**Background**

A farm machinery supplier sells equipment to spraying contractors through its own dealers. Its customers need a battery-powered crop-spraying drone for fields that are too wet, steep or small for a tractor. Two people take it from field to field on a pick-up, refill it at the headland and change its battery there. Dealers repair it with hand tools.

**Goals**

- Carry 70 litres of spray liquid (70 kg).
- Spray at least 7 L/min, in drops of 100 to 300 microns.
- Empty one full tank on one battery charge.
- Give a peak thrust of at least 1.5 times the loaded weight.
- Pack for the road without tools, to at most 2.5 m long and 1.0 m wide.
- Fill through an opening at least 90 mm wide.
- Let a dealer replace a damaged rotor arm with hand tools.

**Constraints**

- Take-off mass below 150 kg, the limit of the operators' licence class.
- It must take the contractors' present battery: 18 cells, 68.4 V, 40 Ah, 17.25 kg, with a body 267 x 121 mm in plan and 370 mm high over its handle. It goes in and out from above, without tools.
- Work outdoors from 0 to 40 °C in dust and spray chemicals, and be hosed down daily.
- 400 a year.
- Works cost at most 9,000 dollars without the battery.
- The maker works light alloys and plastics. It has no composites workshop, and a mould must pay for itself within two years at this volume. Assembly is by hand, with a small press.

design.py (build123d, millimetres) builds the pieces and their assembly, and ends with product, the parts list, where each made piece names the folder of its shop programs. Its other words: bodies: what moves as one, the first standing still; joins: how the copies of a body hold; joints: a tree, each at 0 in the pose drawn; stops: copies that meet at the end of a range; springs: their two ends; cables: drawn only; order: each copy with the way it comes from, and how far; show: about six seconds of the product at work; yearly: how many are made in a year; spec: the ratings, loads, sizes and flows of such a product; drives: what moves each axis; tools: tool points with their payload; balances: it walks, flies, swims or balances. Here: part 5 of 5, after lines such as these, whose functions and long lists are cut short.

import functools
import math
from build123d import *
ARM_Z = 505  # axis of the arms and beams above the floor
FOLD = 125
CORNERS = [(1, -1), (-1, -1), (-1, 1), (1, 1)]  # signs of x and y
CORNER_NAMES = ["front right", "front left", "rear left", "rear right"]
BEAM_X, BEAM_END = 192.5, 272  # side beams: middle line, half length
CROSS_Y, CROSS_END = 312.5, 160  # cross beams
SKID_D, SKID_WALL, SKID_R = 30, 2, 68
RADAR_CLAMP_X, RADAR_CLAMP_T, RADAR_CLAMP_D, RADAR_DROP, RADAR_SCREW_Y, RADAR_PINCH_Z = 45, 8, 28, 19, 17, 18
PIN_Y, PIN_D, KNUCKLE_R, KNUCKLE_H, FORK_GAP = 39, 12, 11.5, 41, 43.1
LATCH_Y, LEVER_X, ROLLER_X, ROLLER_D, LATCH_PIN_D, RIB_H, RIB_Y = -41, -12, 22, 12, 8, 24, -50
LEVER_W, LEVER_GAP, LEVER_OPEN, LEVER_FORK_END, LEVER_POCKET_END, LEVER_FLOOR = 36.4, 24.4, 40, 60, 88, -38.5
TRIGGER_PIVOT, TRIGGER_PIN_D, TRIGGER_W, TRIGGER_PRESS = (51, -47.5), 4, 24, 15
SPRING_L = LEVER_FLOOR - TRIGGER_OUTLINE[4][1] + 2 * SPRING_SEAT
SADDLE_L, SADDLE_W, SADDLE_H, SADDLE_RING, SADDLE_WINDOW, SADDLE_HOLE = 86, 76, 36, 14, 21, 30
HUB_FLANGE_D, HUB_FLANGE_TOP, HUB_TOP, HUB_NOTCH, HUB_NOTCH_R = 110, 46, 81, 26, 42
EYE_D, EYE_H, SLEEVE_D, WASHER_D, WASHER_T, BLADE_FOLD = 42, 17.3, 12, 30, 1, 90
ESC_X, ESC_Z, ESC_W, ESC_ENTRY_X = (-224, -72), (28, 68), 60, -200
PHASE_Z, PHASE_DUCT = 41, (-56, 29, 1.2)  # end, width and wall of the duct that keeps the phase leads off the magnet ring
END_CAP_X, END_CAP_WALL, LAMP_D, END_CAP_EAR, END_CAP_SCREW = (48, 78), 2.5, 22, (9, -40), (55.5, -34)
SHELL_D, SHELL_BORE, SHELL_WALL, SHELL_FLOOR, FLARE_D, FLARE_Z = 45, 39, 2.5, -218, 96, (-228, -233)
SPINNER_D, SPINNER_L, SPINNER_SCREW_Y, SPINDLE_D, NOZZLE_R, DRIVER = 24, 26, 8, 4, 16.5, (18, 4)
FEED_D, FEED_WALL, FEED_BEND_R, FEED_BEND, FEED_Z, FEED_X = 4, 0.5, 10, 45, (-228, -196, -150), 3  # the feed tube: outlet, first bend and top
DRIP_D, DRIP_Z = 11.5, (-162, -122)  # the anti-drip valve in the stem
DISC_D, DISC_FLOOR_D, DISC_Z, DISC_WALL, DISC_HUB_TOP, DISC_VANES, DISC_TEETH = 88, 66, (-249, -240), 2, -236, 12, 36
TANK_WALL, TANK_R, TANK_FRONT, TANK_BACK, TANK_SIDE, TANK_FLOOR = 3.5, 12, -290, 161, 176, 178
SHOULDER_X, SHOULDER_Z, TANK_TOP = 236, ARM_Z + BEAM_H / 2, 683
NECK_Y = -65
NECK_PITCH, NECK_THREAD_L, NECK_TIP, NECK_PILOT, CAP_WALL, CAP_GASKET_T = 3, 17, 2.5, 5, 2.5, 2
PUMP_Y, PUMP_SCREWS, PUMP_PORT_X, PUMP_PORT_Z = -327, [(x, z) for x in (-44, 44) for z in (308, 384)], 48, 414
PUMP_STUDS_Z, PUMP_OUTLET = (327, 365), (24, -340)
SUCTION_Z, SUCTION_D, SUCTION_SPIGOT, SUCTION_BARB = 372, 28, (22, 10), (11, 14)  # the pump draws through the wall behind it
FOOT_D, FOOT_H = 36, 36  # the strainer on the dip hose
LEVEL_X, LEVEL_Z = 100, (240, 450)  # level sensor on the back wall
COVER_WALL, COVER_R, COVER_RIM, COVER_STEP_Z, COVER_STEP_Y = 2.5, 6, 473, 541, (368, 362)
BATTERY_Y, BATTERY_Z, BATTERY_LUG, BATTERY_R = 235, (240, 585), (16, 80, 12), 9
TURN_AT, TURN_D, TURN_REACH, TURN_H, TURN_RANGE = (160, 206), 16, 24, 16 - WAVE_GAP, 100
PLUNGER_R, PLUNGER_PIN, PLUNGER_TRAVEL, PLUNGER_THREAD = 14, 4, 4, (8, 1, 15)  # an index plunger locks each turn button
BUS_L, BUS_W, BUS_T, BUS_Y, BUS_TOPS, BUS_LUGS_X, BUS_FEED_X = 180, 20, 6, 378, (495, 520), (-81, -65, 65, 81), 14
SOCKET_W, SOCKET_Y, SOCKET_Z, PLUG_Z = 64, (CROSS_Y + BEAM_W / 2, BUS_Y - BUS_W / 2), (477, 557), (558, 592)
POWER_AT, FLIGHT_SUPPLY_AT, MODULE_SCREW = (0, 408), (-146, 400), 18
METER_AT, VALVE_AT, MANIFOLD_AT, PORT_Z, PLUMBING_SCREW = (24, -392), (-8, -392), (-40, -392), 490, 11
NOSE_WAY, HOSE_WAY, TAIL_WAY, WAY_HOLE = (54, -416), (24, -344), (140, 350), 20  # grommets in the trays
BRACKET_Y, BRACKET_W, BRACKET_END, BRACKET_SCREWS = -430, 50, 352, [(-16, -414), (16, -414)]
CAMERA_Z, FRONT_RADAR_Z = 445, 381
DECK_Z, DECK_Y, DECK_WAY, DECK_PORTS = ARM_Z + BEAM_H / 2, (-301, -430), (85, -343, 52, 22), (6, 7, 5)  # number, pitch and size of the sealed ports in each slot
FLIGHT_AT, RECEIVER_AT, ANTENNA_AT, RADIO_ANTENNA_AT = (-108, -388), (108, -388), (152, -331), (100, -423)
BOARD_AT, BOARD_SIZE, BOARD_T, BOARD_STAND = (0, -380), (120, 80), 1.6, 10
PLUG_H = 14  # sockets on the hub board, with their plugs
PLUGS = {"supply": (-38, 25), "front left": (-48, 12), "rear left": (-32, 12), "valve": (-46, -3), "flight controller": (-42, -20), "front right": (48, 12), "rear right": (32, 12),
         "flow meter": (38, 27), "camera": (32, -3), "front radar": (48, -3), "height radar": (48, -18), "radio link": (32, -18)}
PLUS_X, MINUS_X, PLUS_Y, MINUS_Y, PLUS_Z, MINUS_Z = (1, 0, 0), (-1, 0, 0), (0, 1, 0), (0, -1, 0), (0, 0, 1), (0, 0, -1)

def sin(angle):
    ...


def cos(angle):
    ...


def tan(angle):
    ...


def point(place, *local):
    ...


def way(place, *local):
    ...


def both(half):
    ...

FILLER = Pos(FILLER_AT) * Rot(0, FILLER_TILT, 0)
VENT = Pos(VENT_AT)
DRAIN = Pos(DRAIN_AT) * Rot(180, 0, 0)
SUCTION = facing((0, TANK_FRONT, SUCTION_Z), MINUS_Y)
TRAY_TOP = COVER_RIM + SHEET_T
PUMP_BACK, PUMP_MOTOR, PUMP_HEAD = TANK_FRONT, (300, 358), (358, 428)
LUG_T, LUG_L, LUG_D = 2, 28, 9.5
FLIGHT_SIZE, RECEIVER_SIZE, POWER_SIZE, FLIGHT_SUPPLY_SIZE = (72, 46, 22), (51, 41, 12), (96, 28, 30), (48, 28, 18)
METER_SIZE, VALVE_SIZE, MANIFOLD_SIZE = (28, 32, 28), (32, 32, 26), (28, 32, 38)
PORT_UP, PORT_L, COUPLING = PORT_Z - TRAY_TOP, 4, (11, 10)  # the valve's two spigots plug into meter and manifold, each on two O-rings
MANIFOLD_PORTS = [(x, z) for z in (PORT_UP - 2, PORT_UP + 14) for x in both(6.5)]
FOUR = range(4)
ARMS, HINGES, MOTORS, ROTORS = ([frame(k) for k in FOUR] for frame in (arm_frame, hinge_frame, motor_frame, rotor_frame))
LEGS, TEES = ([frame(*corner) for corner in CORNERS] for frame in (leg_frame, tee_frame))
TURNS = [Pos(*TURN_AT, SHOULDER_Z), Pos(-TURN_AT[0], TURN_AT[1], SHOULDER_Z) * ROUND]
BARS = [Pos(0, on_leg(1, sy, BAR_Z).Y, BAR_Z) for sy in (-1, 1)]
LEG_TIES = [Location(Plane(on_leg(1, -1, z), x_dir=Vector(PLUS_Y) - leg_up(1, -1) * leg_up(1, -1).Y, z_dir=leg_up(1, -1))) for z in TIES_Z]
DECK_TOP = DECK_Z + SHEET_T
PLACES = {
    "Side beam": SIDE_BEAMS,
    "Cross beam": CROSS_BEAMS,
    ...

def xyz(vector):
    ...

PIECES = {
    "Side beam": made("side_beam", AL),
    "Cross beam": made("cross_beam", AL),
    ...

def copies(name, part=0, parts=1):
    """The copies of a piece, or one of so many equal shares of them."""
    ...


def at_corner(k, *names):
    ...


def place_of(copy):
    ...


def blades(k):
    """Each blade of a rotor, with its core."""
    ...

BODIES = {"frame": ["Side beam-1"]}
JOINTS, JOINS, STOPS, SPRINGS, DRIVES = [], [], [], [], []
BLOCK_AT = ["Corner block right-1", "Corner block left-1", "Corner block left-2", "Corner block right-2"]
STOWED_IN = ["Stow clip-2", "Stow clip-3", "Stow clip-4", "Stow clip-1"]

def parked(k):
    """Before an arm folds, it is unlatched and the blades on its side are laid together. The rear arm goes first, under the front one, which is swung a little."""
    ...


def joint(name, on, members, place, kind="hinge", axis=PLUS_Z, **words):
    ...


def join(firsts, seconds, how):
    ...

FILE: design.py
for k, corner in enumerate(CORNER_NAMES):
    own = functools.partial(at_corner, k)
    arm, lever, trigger, rotor, disc = (f"{corner} {body}" for body in ("arm", "lever", "trigger", "rotor", "disc"))
    hinge = HINGES[k]
    joint(lever, "frame", own("Latch lever", "Latch roller", "Roller pin", "Roller nut", "Trigger pin"), hinge * Pos(LEVER_X, LATCH_Y, 0), axis=MINUS_Z,
          range=[0, LEVER_OPEN], after={trigger: TRIGGER_PRESS}, holds_by=own("Latch trigger", "Keeper screw"))
    joint(trigger, lever, own("Latch trigger"), hinge * Pos(*TRIGGER_PIVOT, 0), range=[0, TRIGGER_PRESS])
    joint(arm, "frame", own("Arm socket", "Socket bush", "Hinge bush", "Keeper screw", "Keeper nut", "Arm tube", "Tube clamp screw", "Tube screw", "Motor saddle", "Saddle screw", "Saddle sleeve", "Saddle dowel",
                            "Motor hub", "Stator", "Bearing outer ring", "Controller pad", "Motor controller", "Controller strap", "Strap screw", "End cap", "End cap screw", "End cap nut", "Arm lamp",
                            "Stem holder", "Stem bush", "Holder screw", "Stem", "Atomizer cone", "Atomizer gasket", "Atomizer housing", "Atomizer guard", "Tie screw", "Feed tube", "Drip valve",
                            "Atomizer motor", "Atomizer driver", "Atomizer screw"),
          hinge * Pos(0, PIN_Y, 0), range=[0, FOLD], after=parked(k), holds_by=own("Latch roller", "Arm socket"))  # folded, its stowage clip holds it
    joint(rotor, arm, own("Motor bell", "Magnet ring", "Motor shaft", "Shaft circlip", "Bearing inner ring", "Propeller hub", "Propeller plate", "Propeller screw", "Blade sleeve", "Blade spring", "Blade washer", "Blade bolt"), ROTORS[k])
    for n, (blade, core) in enumerate(blades(k)):
        joint(f"{corner} blade {n + 1}", rotor, [blade, core], place_of(blade), range=[-BLADE_FOLD, BLADE_FOLD], holds_by=[own("Blade washer")[2 * n], blade])
        join([blade], [core], "overmould")
    joint(disc, arm, own("Atomizer spindle", "Atomizer disc", "Disc nut"), MOTORS[k])
    STOPS += [{"joint": arm, "at": 0, "between": own("Arm socket", "Hinge base")}, {"joint": arm, "at": FOLD, "between": own("Arm tube") + [STOWED_IN[k]]}]
    spring = place_of(*own("Trigger spring"))
    SPRINGS.append({"copy": own("Trigger spring")[0], "from": [lever, xyz(spring.position)], "to": [trigger, xyz(point(spring, 0, 0, SPRING_L))]})
    DRIVES += [{"joint": rotor, "by": own("Stator", "Magnet ring"), "rated": 22, "peak": 42, "speed": 3080 * 6},  # 5000 W at hover speed; 200 A at 0.21 N m/A
               {"joint": disc, "by": own("Atomizer motor", "Atomizer spindle"), "rated": 0.07, "peak": 0.1, "speed": 8000 * 6}]
    join(own("Hinge bush"), own("Arm socket"), "press")
    join(own("Trigger pin"), own("Latch lever"), "press")
    join(own("Leg dowel"), own("Leg socket"), "press")
    join(own("Base dowel"), [BLOCK_AT[k]], "press")
    join(own("Saddle dowel"), own("Motor saddle")[:1], "press")
    join(own("Base bush"), own("Hinge base"), "press")
    join(own("Socket bush"), own("Arm socket"), "press")
    join(own("Arm socket", "Motor saddle", "Controller strap", "End cap"), own("Arm tube"), "clamp")
    join(own("Controller pad"), own("Arm tube"), "glue")
    join(own("Stem bush"), own("Stem holder"), "press")
    join(own("Stator"), own("Motor hub"), "glue")
    join(own("Bearing outer ring"), own("Motor hub"), "press")  # with retaining compound as well, since the hub runs hot
    join(own("Magnet ring"), own("Motor bell"), "glue")
    join(own("Motor bell", "Bearing inner ring"), own("Motor shaft"), "press")
    join(own("Arm lamp"), own("End cap"), "glue")
    join(own("Atomizer driver"), own("Atomizer motor"), "glue")
    join(own("Feed tube"), own("Atomizer housing"), "glue")
    join(own("Drip valve"), own("Feed tube"), "press")  # its push-in collet

joint("pump", "frame", ["Pump rotor-1"], PLACES["Pump rotor"][0])
DRIVES.append({"joint": "pump", "by": ["Pump-1", "Pump rotor-1"], "rated": 0.25, "peak": 0.5, "speed": 3000 * 6})
joint("filler cap", "frame", ["Filler cap-1", "Filler gasket-1"], FILLER, "screw", pitch=NECK_PITCH, range=[0, 7 * 360], comes_out=True)
joint("vent cap", "frame", ["Vent cap-1", "Vent gasket-1", "Breather-1"], VENT, "screw", pitch=NECK_PITCH, range=[0, 10 * 360], comes_out=True)
for n, side in enumerate(("right", "left")):
    guide, latch, plunger = f"Battery guide {side}-1", f"{side} battery latch", f"{side} plunger"
    join([f"Latch insert-{n + 1}", *copies("Guide sleeve", n, 2)], [guide], "press")
    joint(latch, "frame", [f"Battery latch-{n + 1}", f"Plunger-{n + 1}"], TURNS[n], range=[-TURN_RANGE, TURN_RANGE], after={plunger: PLUNGER_TRAVEL}, holds_by=[f"Plunger pin-{n + 1}", guide])
    joint(plunger, latch, [f"Plunger pin-{n + 1}"], PLACES["Plunger"][n], "slide", range=[0, PLUNGER_TRAVEL], holds_by=[f"Plunger-{n + 1}", f"Plunger pin-{n + 1}"])
    STOPS += [{"joint": latch, "at": at, "between": [f"Battery latch-{n + 1}", "Battery-1"]} for at in both(TURN_RANGE)]
joint("battery", "frame", ["Battery-1"], Pos(0, BATTERY_Y, SHOULDER_Z), "slide", range=[0, SHOULDER_Z - BATTERY_Z[0] + 10], comes_out=True,
      after={"right battery latch": 90, "left battery latch": -90}, holds_by="hand")  # a hand lowers it onto its guides, and the two latches then keep it down
STOPS.append({"joint": "battery", "at": 0, "between": ["Battery-1", "Battery guide right-1"]})
join(copies("Radar clamp"), ["Crossbar-1"], "clamp")
join(copies("Cable tie"), ["Skid-1"], "tie")
NECKS = ["Filler neck-1", "Vent neck-1", "Drain neck-1"]
join(NECKS, ["Tank-1"], "weld")  # spin-welded
join(["Safety label-1"], ["Tank-1"], "weld")  # fused on hot, since HDPE hardly takes glue
join(copies("Tank insert") + copies("Side insert"), ["Tank-1"], "press")  # set hot, so that the boss melts into their grooves: the tank's mould takes no inserts
join(["Suction seal-1"], ["Tank-1"], "press")
join(["Filler strainer-1"], ["Filler neck-1"], "rests")
join(["Foot strainer-1"], ["Drain cap-1"], "rests")
join(["Socket seal-1"], ["Battery socket-1"], "press")
join(["Filler gasket-1"], ["Filler cap-1"], "press")
join(["Vent gasket-1"], ["Vent cap-1"], "press")
join(["Breather-1"], ["Vent cap-1"], "snap")
join(copies("Board standoff"), ["Deck-1"], "press")
join(copies("Deck grommet"), ["Deck-1"], "snap")
NOSE_NUTS, TAIL_NUTS = copies("Clinch nut")[:3] + copies("Clinch nut")[6:], copies("Clinch nut")[3:6]
join(NOSE_NUTS, ["Nose tray-1"], "press")
join(TAIL_NUTS, ["Tail tray-1"], "press")
for n in range(2):
    join(copies("Window grommet", n, 2), [f"Cross beam-{n + 1}"], "snap")
    join(copies("Cross rivet nut", n, 2), [f"Cross beam-{n + 1}"], "stake")
    join(copies("Rivet nut", n, 2), [f"Side beam-{n + 1}"], "stake")
NOSE_GROMMETS, TAIL_GROMMETS = copies("Tray grommet")[:2], copies("Tray grommet")[2:]
join(NOSE_GROMMETS, ["Nose tray-1"], "snap")
join(TAIL_GROMMETS, ["Tail tray-1"], "snap")


# ---- Order of assembly
def put(names, along=None, travel=60):
    return [{"put": names} | ({"from": xyz(along), "travel": travel} if along else {})]


def fit(names, travel=30, axis=PLUS_Z):
    """Each copy comes along an axis of its own; those that come the same way share a step."""
    steps = {}
    for copy in names:
        steps.setdefault(tuple(xyz(way(place_of(copy), *axis))), []).append(copy)
    return [step for along, same in steps.items() for step in put(same, along, travel)]


def in_turn(names, travel=30, axis=PLUS_Z):
    return [step for copy in names for step in fit([copy], travel, axis)]


def group(name, steps, along, travel):
    return [{"group": name, "steps": steps}, *put(["@" + name], along, travel)]


def screws_on_washers(name):
    return fit(copies(f"{name} washer")) + fit(copies(f"{name} screw"))


def end_of_frame(n):
    return (put([f"Cross beam-{n + 1}"]) + put([f"Corner block right-{n + 1}"], PLUS_X) + put([f"Corner block left-{n + 1}"], MINUS_X)
            + fit(copies("Cross beam screw", n, 2) + copies("Window grommet", n, 2)))


def skid_steps(n, corners):
    steps = put([f"Skid-{n + 1}"])
    for k in corners:
        steps += fit(at_corner(k, "Leg socket"), 50) + fit(at_corner(k, "Leg bolt"), 50) + fit(at_corner(k, "Leg nut", "Leg dowel"), 15)
    return group(f"skid {n + 1}", steps, MINUS_Z, 30)


def crossbar_steps(n, steps):
    first, second = 2 * n, 2 * n + 1
    return (fit(at_corner(first, "Tee half B"), 30, MINUS_Z) + fit(at_corner(second, "Tee half A")) + group(f"crossbar {n + 1}", put([f"Crossbar-{n + 1}"]) + steps, way(TEES[first], 0, 0, 1), 80)
            + fit(at_corner(first, "Tee half A")) + fit(at_corner(second, "Tee half B"), 30, MINUS_Z) + fit(copies("Tee screw", n, 2) + copies("Tee bolt", n, 2) + copies("Crossbar bolt", n, 2), 50)
            + fit(copies("Tee nut", n, 2) + copies("Tee bolt nut", n, 2) + copies("Crossbar nut", n, 2)))


def arm_steps(k):
    own, corner, hinge = functools.partial(at_corner, k), CORNER_NAMES[k], HINGES[k]
    bearings = list(zip(own("Bearing outer ring"), own("Bearing inner ring")))
    bell = put(own("Motor bell")) + put(own("Motor shaft"), PLUS_Z, 70) + put(own("Magnet ring"), MINUS_Z, 40)
    # The shaft goes through the upper bearing while a tube, up the empty lower seat, backs its inner ring. A flat mandrel then pushes both rings
    # of the lower bearing at once, with the hub screwed to the press's nest and the shaft's head on an anvil: no force passes through the balls.
    motor = (put(own("Motor hub")) + put(list(bearings[1]), PLUS_Z, 20) + put(own("Stator"), PLUS_Z, 50) + group(f"{corner} bell", bell, PLUS_Z, 60)
             + put(list(bearings[0]), MINUS_Z, 20) + put(own("Shaft circlip"), MINUS_Z, 10))
    # Hose and lead are drawn through the stem and plugged into the head, which then goes straight on
    head = (put(own("Atomizer housing")) + put(own("Atomizer motor", "Atomizer spindle"), PLUS_Z, 80) + fit(own("Atomizer screw")) + in_turn(own("Atomizer driver", "Feed tube", "Drip valve"), 60))
    arm = (put(own("Arm socket")) + fit(own("Hinge bush", "Socket bush", "Keeper nut"), 15) + fit(own("Keeper screw"), 15) + fit(own("Arm tube"), 80, PLUS_X) + fit(own("Tube screw", "Tube clamp screw"))
           + put(own("Controller pad"), PLUS_Z, 30) + put(own("Motor controller"), PLUS_Z, 30) + put(own("Controller strap"), MINUS_Z, 80) + fit(own("Strap screw"))
           + fit(own("Motor saddle"), 40) + fit(own("Saddle dowel", "Saddle sleeve")) + group(f"{corner} motor", motor, PLUS_Z, 20) + fit(own("Saddle screw"), 90)
           + fit(own("End cap"), 30, PLUS_X) + fit(own("End cap screw")) + fit(own("End cap nut")) + fit(own("Arm lamp"), 20, PLUS_X)
           + group(f"{corner} holder", put(own("Stem holder")) + fit(own("Stem bush")), MINUS_Z, 20) + fit(own("Holder screw"), 40) + in_turn(own("Stem", "Atomizer cone", "Atomizer gasket"), 20, MINUS_Z)
           + group(f"{corner} atomizer", head, MINUS_Z, 70) + fit(own("Atomizer guard"), 40, MINUS_Z) + fit(own("Tie screw"), 60) + fit(own("Atomizer disc"), 30, MINUS_Z) + fit(own("Disc nut")))
    lever = put(own("Latch lever")) + put(own("Latch roller"), way(hinge, 0, -1, 0), 30) + fit(own("Roller pin"), 50) + fit(own("Roller nut"), 15) + fit(own("Trigger spring"), 20)
    return (group(f"{corner} arm", arm, way(hinge, 1, 0, 0), 40) + fit(own("Hinge pin"), 80) + fit(own("Hinge pin clip"), 20, MINUS_X)
            + group(f"{corner} lever", lever, way(hinge, 0, -1, 0), 40) + fit(own("Latch pin"), 45) + fit(own("Latch pin clip"), 12, MINUS_X)
            + [{"put": own("Latch trigger"), "path": [xyz(way(hinge, -2.2, 0, 0)), xyz(way(hinge, 0, -30, 0))]}] + fit(own("Trigger pin"), 40))


def propeller_steps(k):
    own = functools.partial(at_corner, k)
    washers, moulded = own("Blade washer"), [step for blade, core in blades(k) for step in group(blade.lower(), put([core]) + fit([blade]), PLUS_Z, 30)]
    return (fit(own("Propeller hub"), 10) + fit(own("Blade sleeve"), 20) + fit(own("Blade spring"), 20) + fit(washers[::2], 20) + moulded
            + fit(washers[1::2], 10) + fit(own("Propeller plate"), 10) + fit(own("Propeller screw", "Blade bolt"), 50))


ORDER = [
    *end_of_frame(0), *put(copies("Side beam"), PLUS_Y, 70), *group("rear end", end_of_frame(1), PLUS_Y, 70), *fit(copies("Side beam screw") + copies("Cross rivet nut") + copies("Rivet nut")),
    *fit(copies("Base dowel"), 15), *fit(copies("Hinge base"), 20, PLUS_X), *fit(copies("Base screw") + copies("Base bush"), 40),
    *skid_steps(0, (0, 3)), *skid_steps(1, (1, 2)), *fit(copies("Leg screw"), 90),
    *crossbar_steps(0, put(["Radar clamp-1"], MINUS_X, 200) + put(["Radar clamp-2"], PLUS_X, 200) + put(["Height radar-1"], MINUS_Z, 20) + fit(copies("Radar screw") + copies("Radar clamp screw")) + fit(copies("Radar clamp nut"))),
    *crossbar_steps(1, []), {"put": copies("Cable tie"), "in_place": "tied"},
    *[step for k in FOUR for step in arm_steps(k)],
    *put(["Battery guide right-1"], MINUS_X, 20), *put(["Battery guide left-1"], PLUS_X, 20), *fit(copies("Guide sleeve"), 70), *fit(copies("Guide screw"), 70), *fit(copies("Latch insert")),
    *put(["Battery socket-1", "Minus contact-1", "Plus contact-1"], PLUS_Y, 20), *fit(copies("Socket screw")),
    *put(["Bus bar-1"], PLUS_Y, 40), *fit(["Bus screw-1"], 15), *fit(copies("Cable lug", 0, 2)), *fit(copies("Lug screw", 0, 2)),
    *put(["Bus bar-2"], PLUS_Z, 60), *fit(["Bus screw-2"]), *fit(copies("Cable lug", 1, 2)), *fit(copies("Lug screw", 1, 2)), *put(["Bus housing-1"], PLUS_Y, 30), *fit(copies("Housing screw"), 35),
    *group("tank", put(["Tank-1"]) + fit(copies("Tank insert") + copies("Side insert") + NECKS + ["Safety label-1", "Suction seal-1"]) + put(["Level sensor-1"], PLUS_Y, 20) + screws_on_washers("Level sensor"), PLUS_Z, 450),
    *fit(copies("Tank sleeve")), *in_turn(copies("Tank shim"), 70, MINUS_Y), *fit(copies("Tank screw"), 45),
    *group("drain", put(["Drain cap-1"]) + fit(["Foot strainer-1"]), MINUS_Z, 60),
    *fit(copies("Stow clip"), 30, PLUS_X), *fit(copies("Clip screw"), 15),
    *group("tail tray", put(["Tail tray-1"]) + fit(TAIL_NUTS + TAIL_GROMMETS + ["Power module-1", "Flight supply-1"], 10) + fit(copies("Power module screw")), MINUS_Z, 60),
    *group("nose tray", put(["Nose tray-1"]) + fit(NOSE_NUTS + NOSE_GROMMETS + copies("Deck post"), 10)
           + group("plumbing", put(["Spray valve-1"]) + put(["Flow meter-1"], PLUS_X, 15) + put(["Manifold-1"], MINUS_X, 15), PLUS_Z, 30)
           + fit(copies("Plumbing screw") + copies("Post screw", 0, 2)), MINUS_Y, 160),
    *fit(copies("Tray screw")), *put(["Pump-1", "Pump rotor-1"], MINUS_Y, 200), *screws_on_washers("Pump"),
    *group("sensors", put(["Sensor bracket-1"]) + fit(["Camera-1", "Front radar-1"]) + fit(copies("Sensor screw")), MINUS_Z, 20), *fit(copies("Bracket screw")),
    *group("deck", put(["Deck-1"]) + fit(copies("Board standoff"), 15, MINUS_Z) + fit(["Flight controller-1", "Radio link-1", "Hub board-1"] + copies("Antenna") + copies("Radio antenna") + copies("Deck grommet"))
           + fit(copies("Module screw") + copies("Board screw")), PLUS_Z, 30),
    *fit(copies("Deck screw") + copies("Post screw", 1, 2)),
    *put(["Nose cover-1", "Tail cover-1"], PLUS_Z, 160), *fit(copies("Cover screw"), 15), *fit(["Socket seal-1"], 15),
    *[step for k in FOUR for step in propeller_steps(k)],
    *fit(["Filler strainer-1"], 80), *group("filler cap", put(["Filler cap-1"]) + fit(["Filler gasket-1"], 30, MINUS_Z), way(FILLER, 0, 0, 1), 30),
    *group("vent cap", put(["Vent cap-1"]) + fit(["Vent gasket-1"], 40, MINUS_Z) + fit(["Breather-1"]), PLUS_Z, 40),
    *put(["Battery-1"], PLUS_Z, 320), *fit(copies("Battery latch")), *fit(copies("Latch washer")), *fit(copies("Latch screw")),
    *put(copies("Plunger") + copies("Plunger pin"), PLUS_Z, 25),
]

# ---- Cables and hoses
# Rail 68.4 V, 290 A in a loaded hover and 720 A at peak: battery (own fuse, protection and switch) > socket > bus bars > a red and a black 16 mm2 lead to each motor controller (81 V, 200 A peak) > three phase leads to its stator.
# Rail 24 V, 4 A on each arm: the controller's own converter > atomizer driver and motor (60 W), arm lamp (1 W).
# Rail 12 V, 2 A, for flight alone: socket's 2 A tap > flight supply > two-core lead of 0.5 mm2 > flight controller with both satellite antennas > radio link with its two antennas.
# Rails 24 V, for the work: socket's 10 A tap > power module, which limits each output by itself > four-core leads, with CAN:
#   6 A on 0.75 mm2 to the pump's driver (80 W); 0.5 A on 0.14 mm2 to the level sensor; 4 A on 0.75 mm2 to the hub board,
#   where spray valve (5 W, switched on the board), camera (12 W), each radar (3 W) and the 5 V converter have a fuse each.
# Rail 5 V, 3 A: converter on the hub board > own fuse > flow meter; and > own fuse and diode > the flight controller's back-up input.
# Signals: flight controller > hub board > one four-core lead (throttle pulse and CAN) to each motor controller. Camera > hub board > radio link, which also has a two-way data lead to the flight controller.
# The rotors have no brake or encoder. There is no stop button: the handset disarms the controllers, and the battery's switch cuts all rails.
# Liquid: foot strainer > dip hose > pump > flow meter > valve > manifold > one hose through each arm > anti-drip valve > feed tube over the disc.
# At 8 L/min the pump works against 2.5 bar, and its bypass opens at 4. The pressure hoses are PU tube in push-in ports, and the dip hose is on two barbs under ear clamps.
# The hub board is varnished, and its sockets are sealed and latched; the other leads end in a lug or in their unit's own sealed plug
BLACK_LEAD, RED_LEAD, HOSE = "black rubber", "#b02020 plastic", "#5a8fc8 plastic"
POWER_D, PHASE_D, SUPPLY_D, SIGNAL_D, THIN_D, HOSE_D, LANE = 8, 7.5, 5, 4, 3, 6, 5
TWIST_R, TWIST_FROM, TWIST_STEP, TWIST_STEPS = 17, 26, 11, 48  # the leads lie in a springy helix in the tube: it can pay out 170, folding takes 96, and it draws them back as the arm opens
CABLES = []


def on(body, *points):
    return [(body, Vector(p)) for p in points]


def lay(d, finish, corners):
    """A cable along straight runs, with bends of a little over three diameters' radius between them."""
    runs = [b - a for (_, a), (_, b) in zip(corners, corners[1:])]
    wanted = [0] + [3.4 * d * tan(u.get_angle(v) / 2) for u, v in zip(runs, runs[1:])] + [0]
    share = [min(1, run.length / (a + b + 1)) for run, a, b in zip(runs, wanted, wanted[1:])]
    through = [(*corners[0], runs[0])]
    for n, (body, corner) in enumerate(corners[1:-1]):
        cut = max(0.5, wanted[n + 1] * min(share[n:n + 2]))
        through += [(body, corner - runs[n].normalized() * cut, runs[n]), (body, corner + runs[n + 1].normalized() * cut, runs[n + 1])]
    through.append((*corners[-1], runs[-1]))
    CABLES.append({"d": d, "finish": finish, "through": [[body, xyz(p), xyz(along.normalized())] for body, p, along in through]})


def plug(name, across, rise=22):
    """Up from a socket of the hub board, and over to a point in plan."""
    x, y = BOARD_AT[0] + PLUGS[name][0], BOARD_AT[1] + PLUGS[name][1]
    top = DECK_Z + BOARD_STAND + BOARD_T + PLUG_H
    return on("frame", (x, y, top), (x, y, top + rise), (*across, top + rise))


def port(sx, n):
    """One of the sealed ports in the deck, counted from the middle."""
    count, pitch, _ = DECK_PORTS
    return sx * (DECK_WAY[0] + (n - (count - 1) / 2) * pitch), DECK_WAY[1]


def along_beam(sx, sy, z, spread, first=LANE):
    """From the cross beam at the end sy, round the corner and along the side beam, where it changes lanes and clears the tank's screws."""
    lanes = [(-0.2 * first, CROSS_Y - 0.8 * first, z), (-first, 205, z), (-first, 130, spread), (first, -130, spread), (first, -205, z)]
    return on("frame", *[(sx * (BEAM_X + x), sy * y, ARM_Z + height) for x, y, height in lanes])


def into_arm(k, z, from_beam):
    """From a corner block through the hinge's bushes and along the tube."""
    (sx, sy), arm = CORNERS[k], f"{CORNER_NAMES[k]} arm"
    across = LANE * sx * sy * (-1 if from_beam else 1)
    if from_beam:
        corner = [(sx * (BEAM_X + 2), sy * (BEAM_END + 26), ARM_Z + z), point(ARMS[k], -36, across, z)]
    else:
        corner = [(sx * (CROSS_END + 12), sy * (CROSS_Y + LANE), ARM_Z + z), point(ARMS[k], -52, 1.3 * across, z)]
    phase, helix = math.degrees(math.atan2(z, across)), []
    for n in range(TWIST_STEPS + 1):
        r = TWIST_R - (TWIST_R - math.hypot(LANE, LANE)) * (1 - sin(10 * min(9, n, TWIST_STEPS - n)))
        helix.append(point(ARMS[k], TWIST_FROM + n * TWIST_STEP, r * cos(phase + 45 * n), r * sin(phase + 45 * n)))
    return on("frame", *corner, point(ARMS[k], -12, across, z)) + on(arm, point(ARMS[k], 6, across, z), *helix)


PORTS_Y = MANIFOLD_AT[1] + MANIFOLD_SIZE[1] / 2 + PORT_L
HOSES_OUT = [(3, [(-33.5, -349), (62, -349)], 93), (0, [(-46.5, -360)], -89), (1, [(-33.5, -352)], -79), (2, [(-46.5, -338), (54, -338)], 84)]  # port, turns in plan, and where it joins its lane
for k, (sx, sy) in enumerate(CORNERS):
    front = sy < 0

    def at_motor(*points):
        return on(f"{CORNER_NAMES[k]} arm", *[point(MOTORS[k], *p) for p in points])

    for top, z, finish in zip(BUS_TOPS, both(LANE), (BLACK_LEAD, RED_LEAD)):
        x, y = sx * BUS_LUGS_X[2 if front else 3], CROSS_Y + (-LANE if front else LANE - 1.5)
        entry = (ESC_ENTRY_X - 2 * z, LANE * sx)
        lay(POWER_D, finish, on("frame", (x, BUS_Y - LUG_L, top + LUG_D / 2), (x - 5 * sx * (not front), y, ARM_Z + z)) + (along_beam(sx, 1, z, 1.8 * z) if front else []) + into_arm(k, z, front)
            + at_motor((*entry, z - 3), (*entry, ESC_Z[0])))
    y, drop = CROSS_Y + (LANE if front else -LANE), port(sx, 3 if front else 1)
    entry = (ESC_ENTRY_X - 8, -6 * sx)
    lay(SIGNAL_D, BLACK_LEAD, plug(CORNER_NAMES[k], drop) + on("frame", (*drop, ARM_Z + LANE), (drop[0], -y, ARM_Z + LANE))
        + ([] if front else along_beam(sx, -1, LANE, 16.2)) + into_arm(k, LANE, not front) + at_motor((*entry, 6), (*entry, ESC_Z[0])))
    outlet, turns, lane_x = HOSES_OUT[k]
    height = TRAY_TOP + MANIFOLD_PORTS[outlet][1]
    lay(HOSE_D, HOSE, on("frame", (turns[0][0], PORTS_Y, height), *[(*turn, height) for turn in turns], (lane_x, -y, ARM_Z - LANE))
        + ([] if front else along_beam(sx, -1, -LANE, -16.2)) + into_arm(k, -LANE, not front)
        + at_motor((ESC_ENTRY_X, -6 * sx, -8), (-120, 0, 0), (FEED_X, 0, 0), (FEED_X, 0, DRIP_Z[1])))
    for y in (-8, 0, 8):
        lay(PHASE_D, BLACK_LEAD, at_motor((ESC_X[1], y, PHASE_Z), (-HUB_NOTCH_R - 8, y, PHASE_Z)))
    lay(SIGNAL_D, BLACK_LEAD, at_motor((ESC_ENTRY_X + 4, -7 * sx, ESC_Z[0]), (ESC_ENTRY_X + 4, -7 * sx, 6), (-120, -11 * sx, -4), (-5.5, -2 * sx, -10), (-5.5, 0, SHELL_FLOOR + SPINNER_L + DRIVER[1])))
    lay(THIN_D, BLACK_LEAD, at_motor((ESC_ENTRY_X + 11, -4 * sx, ESC_Z[0]), (ESC_ENTRY_X + 11, -4 * sx, 14), (20, 0, 12), (45, 0, 0), (END_CAP_X[1] - 12, 0, 0)))

MODULE_END, BETWEEN_LUGS, PAST_BUS, UNDER_TRAY, ON_TRAY = POWER_SIZE[0] / 2, sum(BUS_LUGS_X[2:]) / 2, BUS_L / 2 + 12, COVER_RIM - 22, TRAY_TOP + 6
SOCKET_MIDDLE, FLIGHT_SUPPLY_END = sum(SOCKET_Y) / 2, FLIGHT_SUPPLY_AT[0] + FLIGHT_SUPPLY_SIZE[0] / 2
FLIGHT_BACK, COAX_Z = FLIGHT_AT[1] + FLIGHT_SIZE[1] / 2, DECK_TOP + 3
for sx in (1, -1):  # 24 V forward: to the pump on the right, to the hub board on the left
    start = on("frame", (sx * MODULE_END, POWER_AT[1] + 4, ARM_Z - 6), (sx * PAST_BUS, POWER_AT[1] + 4, ARM_Z - 5), (sx * PAST_BUS, 362, ARM_Z + 7), (sx * BETWEEN_LUGS, 342, ARM_Z + 5), (sx * BETWEEN_LUGS, CROSS_Y, ARM_Z))
    start += along_beam(sx, 1, 0, 24, 0) + on("frame", (sx * BEAM_X, -CROSS_Y, ARM_Z))
    if sx > 0:
        hole = (NOSE_WAY[0] - 5, NOSE_WAY[1])
        lay(SUPPLY_D, BLACK_LEAD, start + on("frame", (92, -CROSS_Y, ARM_Z), (92, -370, ARM_Z + 2), (46, -380, ARM_Z + 2), (*hole, ARM_Z), (*hole, UNDER_TRAY), (0, PUMP_Y - 60, 400), (0, PUMP_Y - 60, 340), (0, PUMP_Y - 28, 340)))
    else:
        lay(SUPPLY_D, BLACK_LEAD, start + on("frame", (port(-1, 2)[0], -CROSS_Y, ARM_Z), (*port(-1, 2), ARM_Z + 2)) + plug("supply", port(-1, 2), 30)[::-1])
lay(SUPPLY_D, BLACK_LEAD, on("frame", *[(x, y, ON_TRAY) for x, y in ((SOCKET_W / 2, SOCKET_MIDDLE), (PAST_BUS, SOCKET_MIDDLE), (PAST_BUS, POWER_AT[1] - 6), (MODULE_END, POWER_AT[1] - 6))]))
lay(SIGNAL_D, BLACK_LEAD, on("frame", *[(x, y, ON_TRAY) for x, y in ((-SOCKET_W / 2, SOCKET_MIDDLE), (-PAST_BUS, SOCKET_MIDDLE), (-PAST_BUS, FLIGHT_SUPPLY_AT[1] - 6), (FLIGHT_SUPPLY_END, FLIGHT_SUPPLY_AT[1] - 6))]))
LOW_LANE = ARM_Z - 2 * LANE
lay(THIN_D, RED_LEAD, on("frame", (FLIGHT_SUPPLY_END, FLIGHT_SUPPLY_AT[1] + 6, PORT_Z - 2), (-PAST_BUS - 6, FLIGHT_SUPPLY_AT[1] + 6, PORT_Z - 2), (-PAST_BUS - 6, 350, PORT_Z), (-92, 335, PORT_Z + 1), (-92, CROSS_Y, LOW_LANE - 3), (-125, CROSS_Y, LOW_LANE))
    + along_beam(-1, 1, -2 * LANE, -24, 0) + on("frame", (-BEAM_X, -CROSS_Y, LOW_LANE), (port(-1, 4)[0], -CROSS_Y, LOW_LANE - 1), (*port(-1, 4), LOW_LANE - 1), (*port(-1, 4), DECK_TOP + 14), (port(-1, 4)[0], FLIGHT_BACK, DECK_TOP + 14)))
lay(THIN_D, BLACK_LEAD, on("frame", (LEVEL_X + 11, TANK_BACK + 3, UNDER_TRAY), (TAIL_WAY[0] + 4, TANK_BACK + 3, UNDER_TRAY), (TAIL_WAY[0] + 4, 320, UNDER_TRAY), (*TAIL_WAY, UNDER_TRAY), (*TAIL_WAY, PORT_Z),
                           (TAIL_WAY[0], POWER_AT[1] + 9, PORT_Z), (MODULE_END, POWER_AT[1] + 9, PORT_Z)))
ON_LEG = SKID_D / 2 + SIGNAL_D / 2
DOWN_THE_LEG = [point(LEG_TIES[0], ON_LEG + 14, 0, 36), point(LEG_TIES[0], ON_LEG, 0, 8), point(LEG_TIES[-1], ON_LEG, 0, -14), point(BARS[0], 180, 22, 0), point(BARS[0], 85, 0, -RADAR_DROP - 10), point(BARS[0], 56, 0, -RADAR_DROP - 10)]
for name, n, (dx, dy), ends in (("camera", 2, (0, 4), [(NOSE_WAY[0], BRACKET_Y + 17, CAMERA_Z - 8), (NOSE_WAY[0] - 8, BRACKET_Y, CAMERA_Z - 8)]),
                                ("front radar", 4, (-1, -4.5), [(30, BRACKET_Y + 22, 430), (30, BRACKET_Y + 22, FRONT_RADAR_Z), (30, BRACKET_Y, FRONT_RADAR_Z)]),
                                ("height radar", 5, (5, 0), [(150, -310, UNDER_TRAY - 8), *DOWN_THE_LEG])):
    hole = (NOSE_WAY[0] + dx, NOSE_WAY[1] + dy)
    lay(SIGNAL_D, BLACK_LEAD, plug(name, port(1, n), 32) + on("frame", (*port(1, n), DECK_Z - 16), (*hole, DECK_Z - 16), (*hole, UNDER_TRAY + 6), *ends))

for name, sx, ends in (("flow meter", 1, [(*METER_AT, DECK_Z - 14), (*METER_AT, TRAY_TOP + METER_SIZE[2])]), ("valve", -1, [(VALVE_AT[0] - 13, VALVE_AT[1], DECK_Z - 14)])):
    lay(THIN_D, BLACK_LEAD, plug(name, port(sx, 0), 16) + on("frame", (*port(sx, 0), DECK_Z - 14), *ends))
for name, (x, y), size in (("flight controller", FLIGHT_AT, FLIGHT_SIZE), ("radio link", RECEIVER_AT, RECEIVER_SIZE)):
    lay(SIGNAL_D, BLACK_LEAD, plug(name, (0.85 * x, y + 8)) + on("frame", (0.85 * x, y + 8, DECK_TOP + size[2])))
RADIO_END, (RADIO_X, RADIO_Y) = RECEIVER_AT[0] - RECEIVER_SIZE[0] / 2, RADIO_ANTENNA_AT
lay(SIGNAL_D, BLACK_LEAD, on("frame", (FLIGHT_AT[0] + FLIGHT_SIZE[0] / 2, FLIGHT_AT[1], COAX_Z), (RADIO_END, RECEIVER_AT[1], COAX_Z)))
for corners in ([(FLIGHT_AT[0] - 26, FLIGHT_BACK), (FLIGHT_AT[0] - 26, ANTENNA_AT[1]), (5.5 - ANTENNA_AT[0], ANTENNA_AT[1])],
                [(FLIGHT_AT[0] - 12, FLIGHT_BACK), (FLIGHT_AT[0] - 12, -CROSS_Y - 10), (130, -CROSS_Y - 10), (ANTENNA_AT[0] - 5.5, ANTENNA_AT[1])],
                [(RADIO_X, RECEIVER_AT[1] - RECEIVER_SIZE[1] / 2), (RADIO_X, RADIO_Y + 4)],
                [(RADIO_END, RECEIVER_AT[1] - 12), (RADIO_END - 13, RECEIVER_AT[1] - 12), (RADIO_END - 13, RADIO_Y), (4 - RADIO_X, RADIO_Y)]):
    lay(THIN_D, BLACK_LEAD, on("frame", *[(x, y, COAX_Z) for x, y in corners]))
lay(14, HOSE, on("frame", point(DRAIN, 0, 0, -FOOT_H - SUCTION_BARB[1]), point(DRAIN, 0, 0, -150), point(SUCTION, 0, 0, -170), point(SUCTION, 0, 0, -SUCTION_SPIGOT[1] - SUCTION_BARB[1])))
lay(10, HOSE, on("frame", (*PUMP_OUTLET, PUMP_HEAD[1] + 10), (*PUMP_OUTLET, PORT_Z), (METER_AT[0], PORTS_Y, PORT_Z)))


def rotors(front, rear):
    return {f"{corner} rotor": (-1 if k % 2 else 1) * (front if CORNERS[k][1] < 0 else rear) for k, corner in enumerate(CORNER_NAMES)}


def arms(front, rear):
    return {f"{corner} arm": front if sy < 0 else rear for corner, (_, sy) in zip(CORNER_NAMES, CORNERS)}


def all_four(body, angle):
    return {f"{corner} {body}": angle for corner in CORNER_NAMES}


RUN, SPRAY = 5 * 360, 10 * 360
BLADES_TOGETHER = {f"{corner} blade {n + 1}": sx * s * BLADE_FOLD for corner, (sx, _) in zip(CORNER_NAMES, CORNERS) for n, s in enumerate((1, -1))}
SHOW = [{"move": rotors(240, 240), "seconds": 0.7},
        {"move": rotors(RUN, RUN) | all_four("disc", SPRAY) | {"pump": SPRAY}, "seconds": 2.6, "steady": True},
        {"move": rotors(RUN + 190, RUN + 70) | BLADES_TOGETHER | all_four("trigger", TRIGGER_PRESS), "seconds": 0.8},
        {"move": all_four("lever", LEVER_OPEN), "seconds": 0.3},
        {"move": arms(0, 90), "seconds": 0.7},
        {"move": arms(90, FOLD - 6), "seconds": 0.7},
        {"move": arms(FOLD, FOLD) | rotors(RUN + 190, RUN + 187) | all_four("lever", 0) | all_four("trigger", 0), "seconds": 0.7}]

product = {
    "name": "70 litre crop-spraying quadcopter",
    "yearly": 400,
    "pieces": PIECES,
    "bodies": BODIES,
    "joins": JOINS,
    "joints": JOINTS,
    "stops": STOPS,
    "springs": SPRINGS,
    "drives": DRIVES,
    "tools": [{"on": "Tank-1", "at": [0, NECK_Y, 450], "payload_kg": 70}],
    "balances": True,
    "cables": CABLES,
    "order": ORDER,
    "show": SHOW,
    "spec": {"grams": 54550, "volts": 68.4,
             "loads": [{"on": "Motor hub-1", "newtons": 885, "way": xyz(PLUS_Z), "at": xyz(point(MOTORS[0], 0, 0, SADDLE_H))}],  # 710 N m on a locked arm: one and a half times peak thrust
             "flows": [{"of": "water", "bar": 0, "in": xyz(point(FILLER, 0, 0, -10)), "out": [*PUMP_OUTLET, PUMP_HEAD[1] + 8], "bore": 5},
                       {"of": "water", "bar": 0, "in": xyz(point(MOTORS[0], FEED_X, 0, DRIP_Z[1] - 3)), "out": xyz(point(MOTORS[0], DISC_D / 2 - 6, 0, DISC_Z[1] + 3)), "bore": 2}]},
}
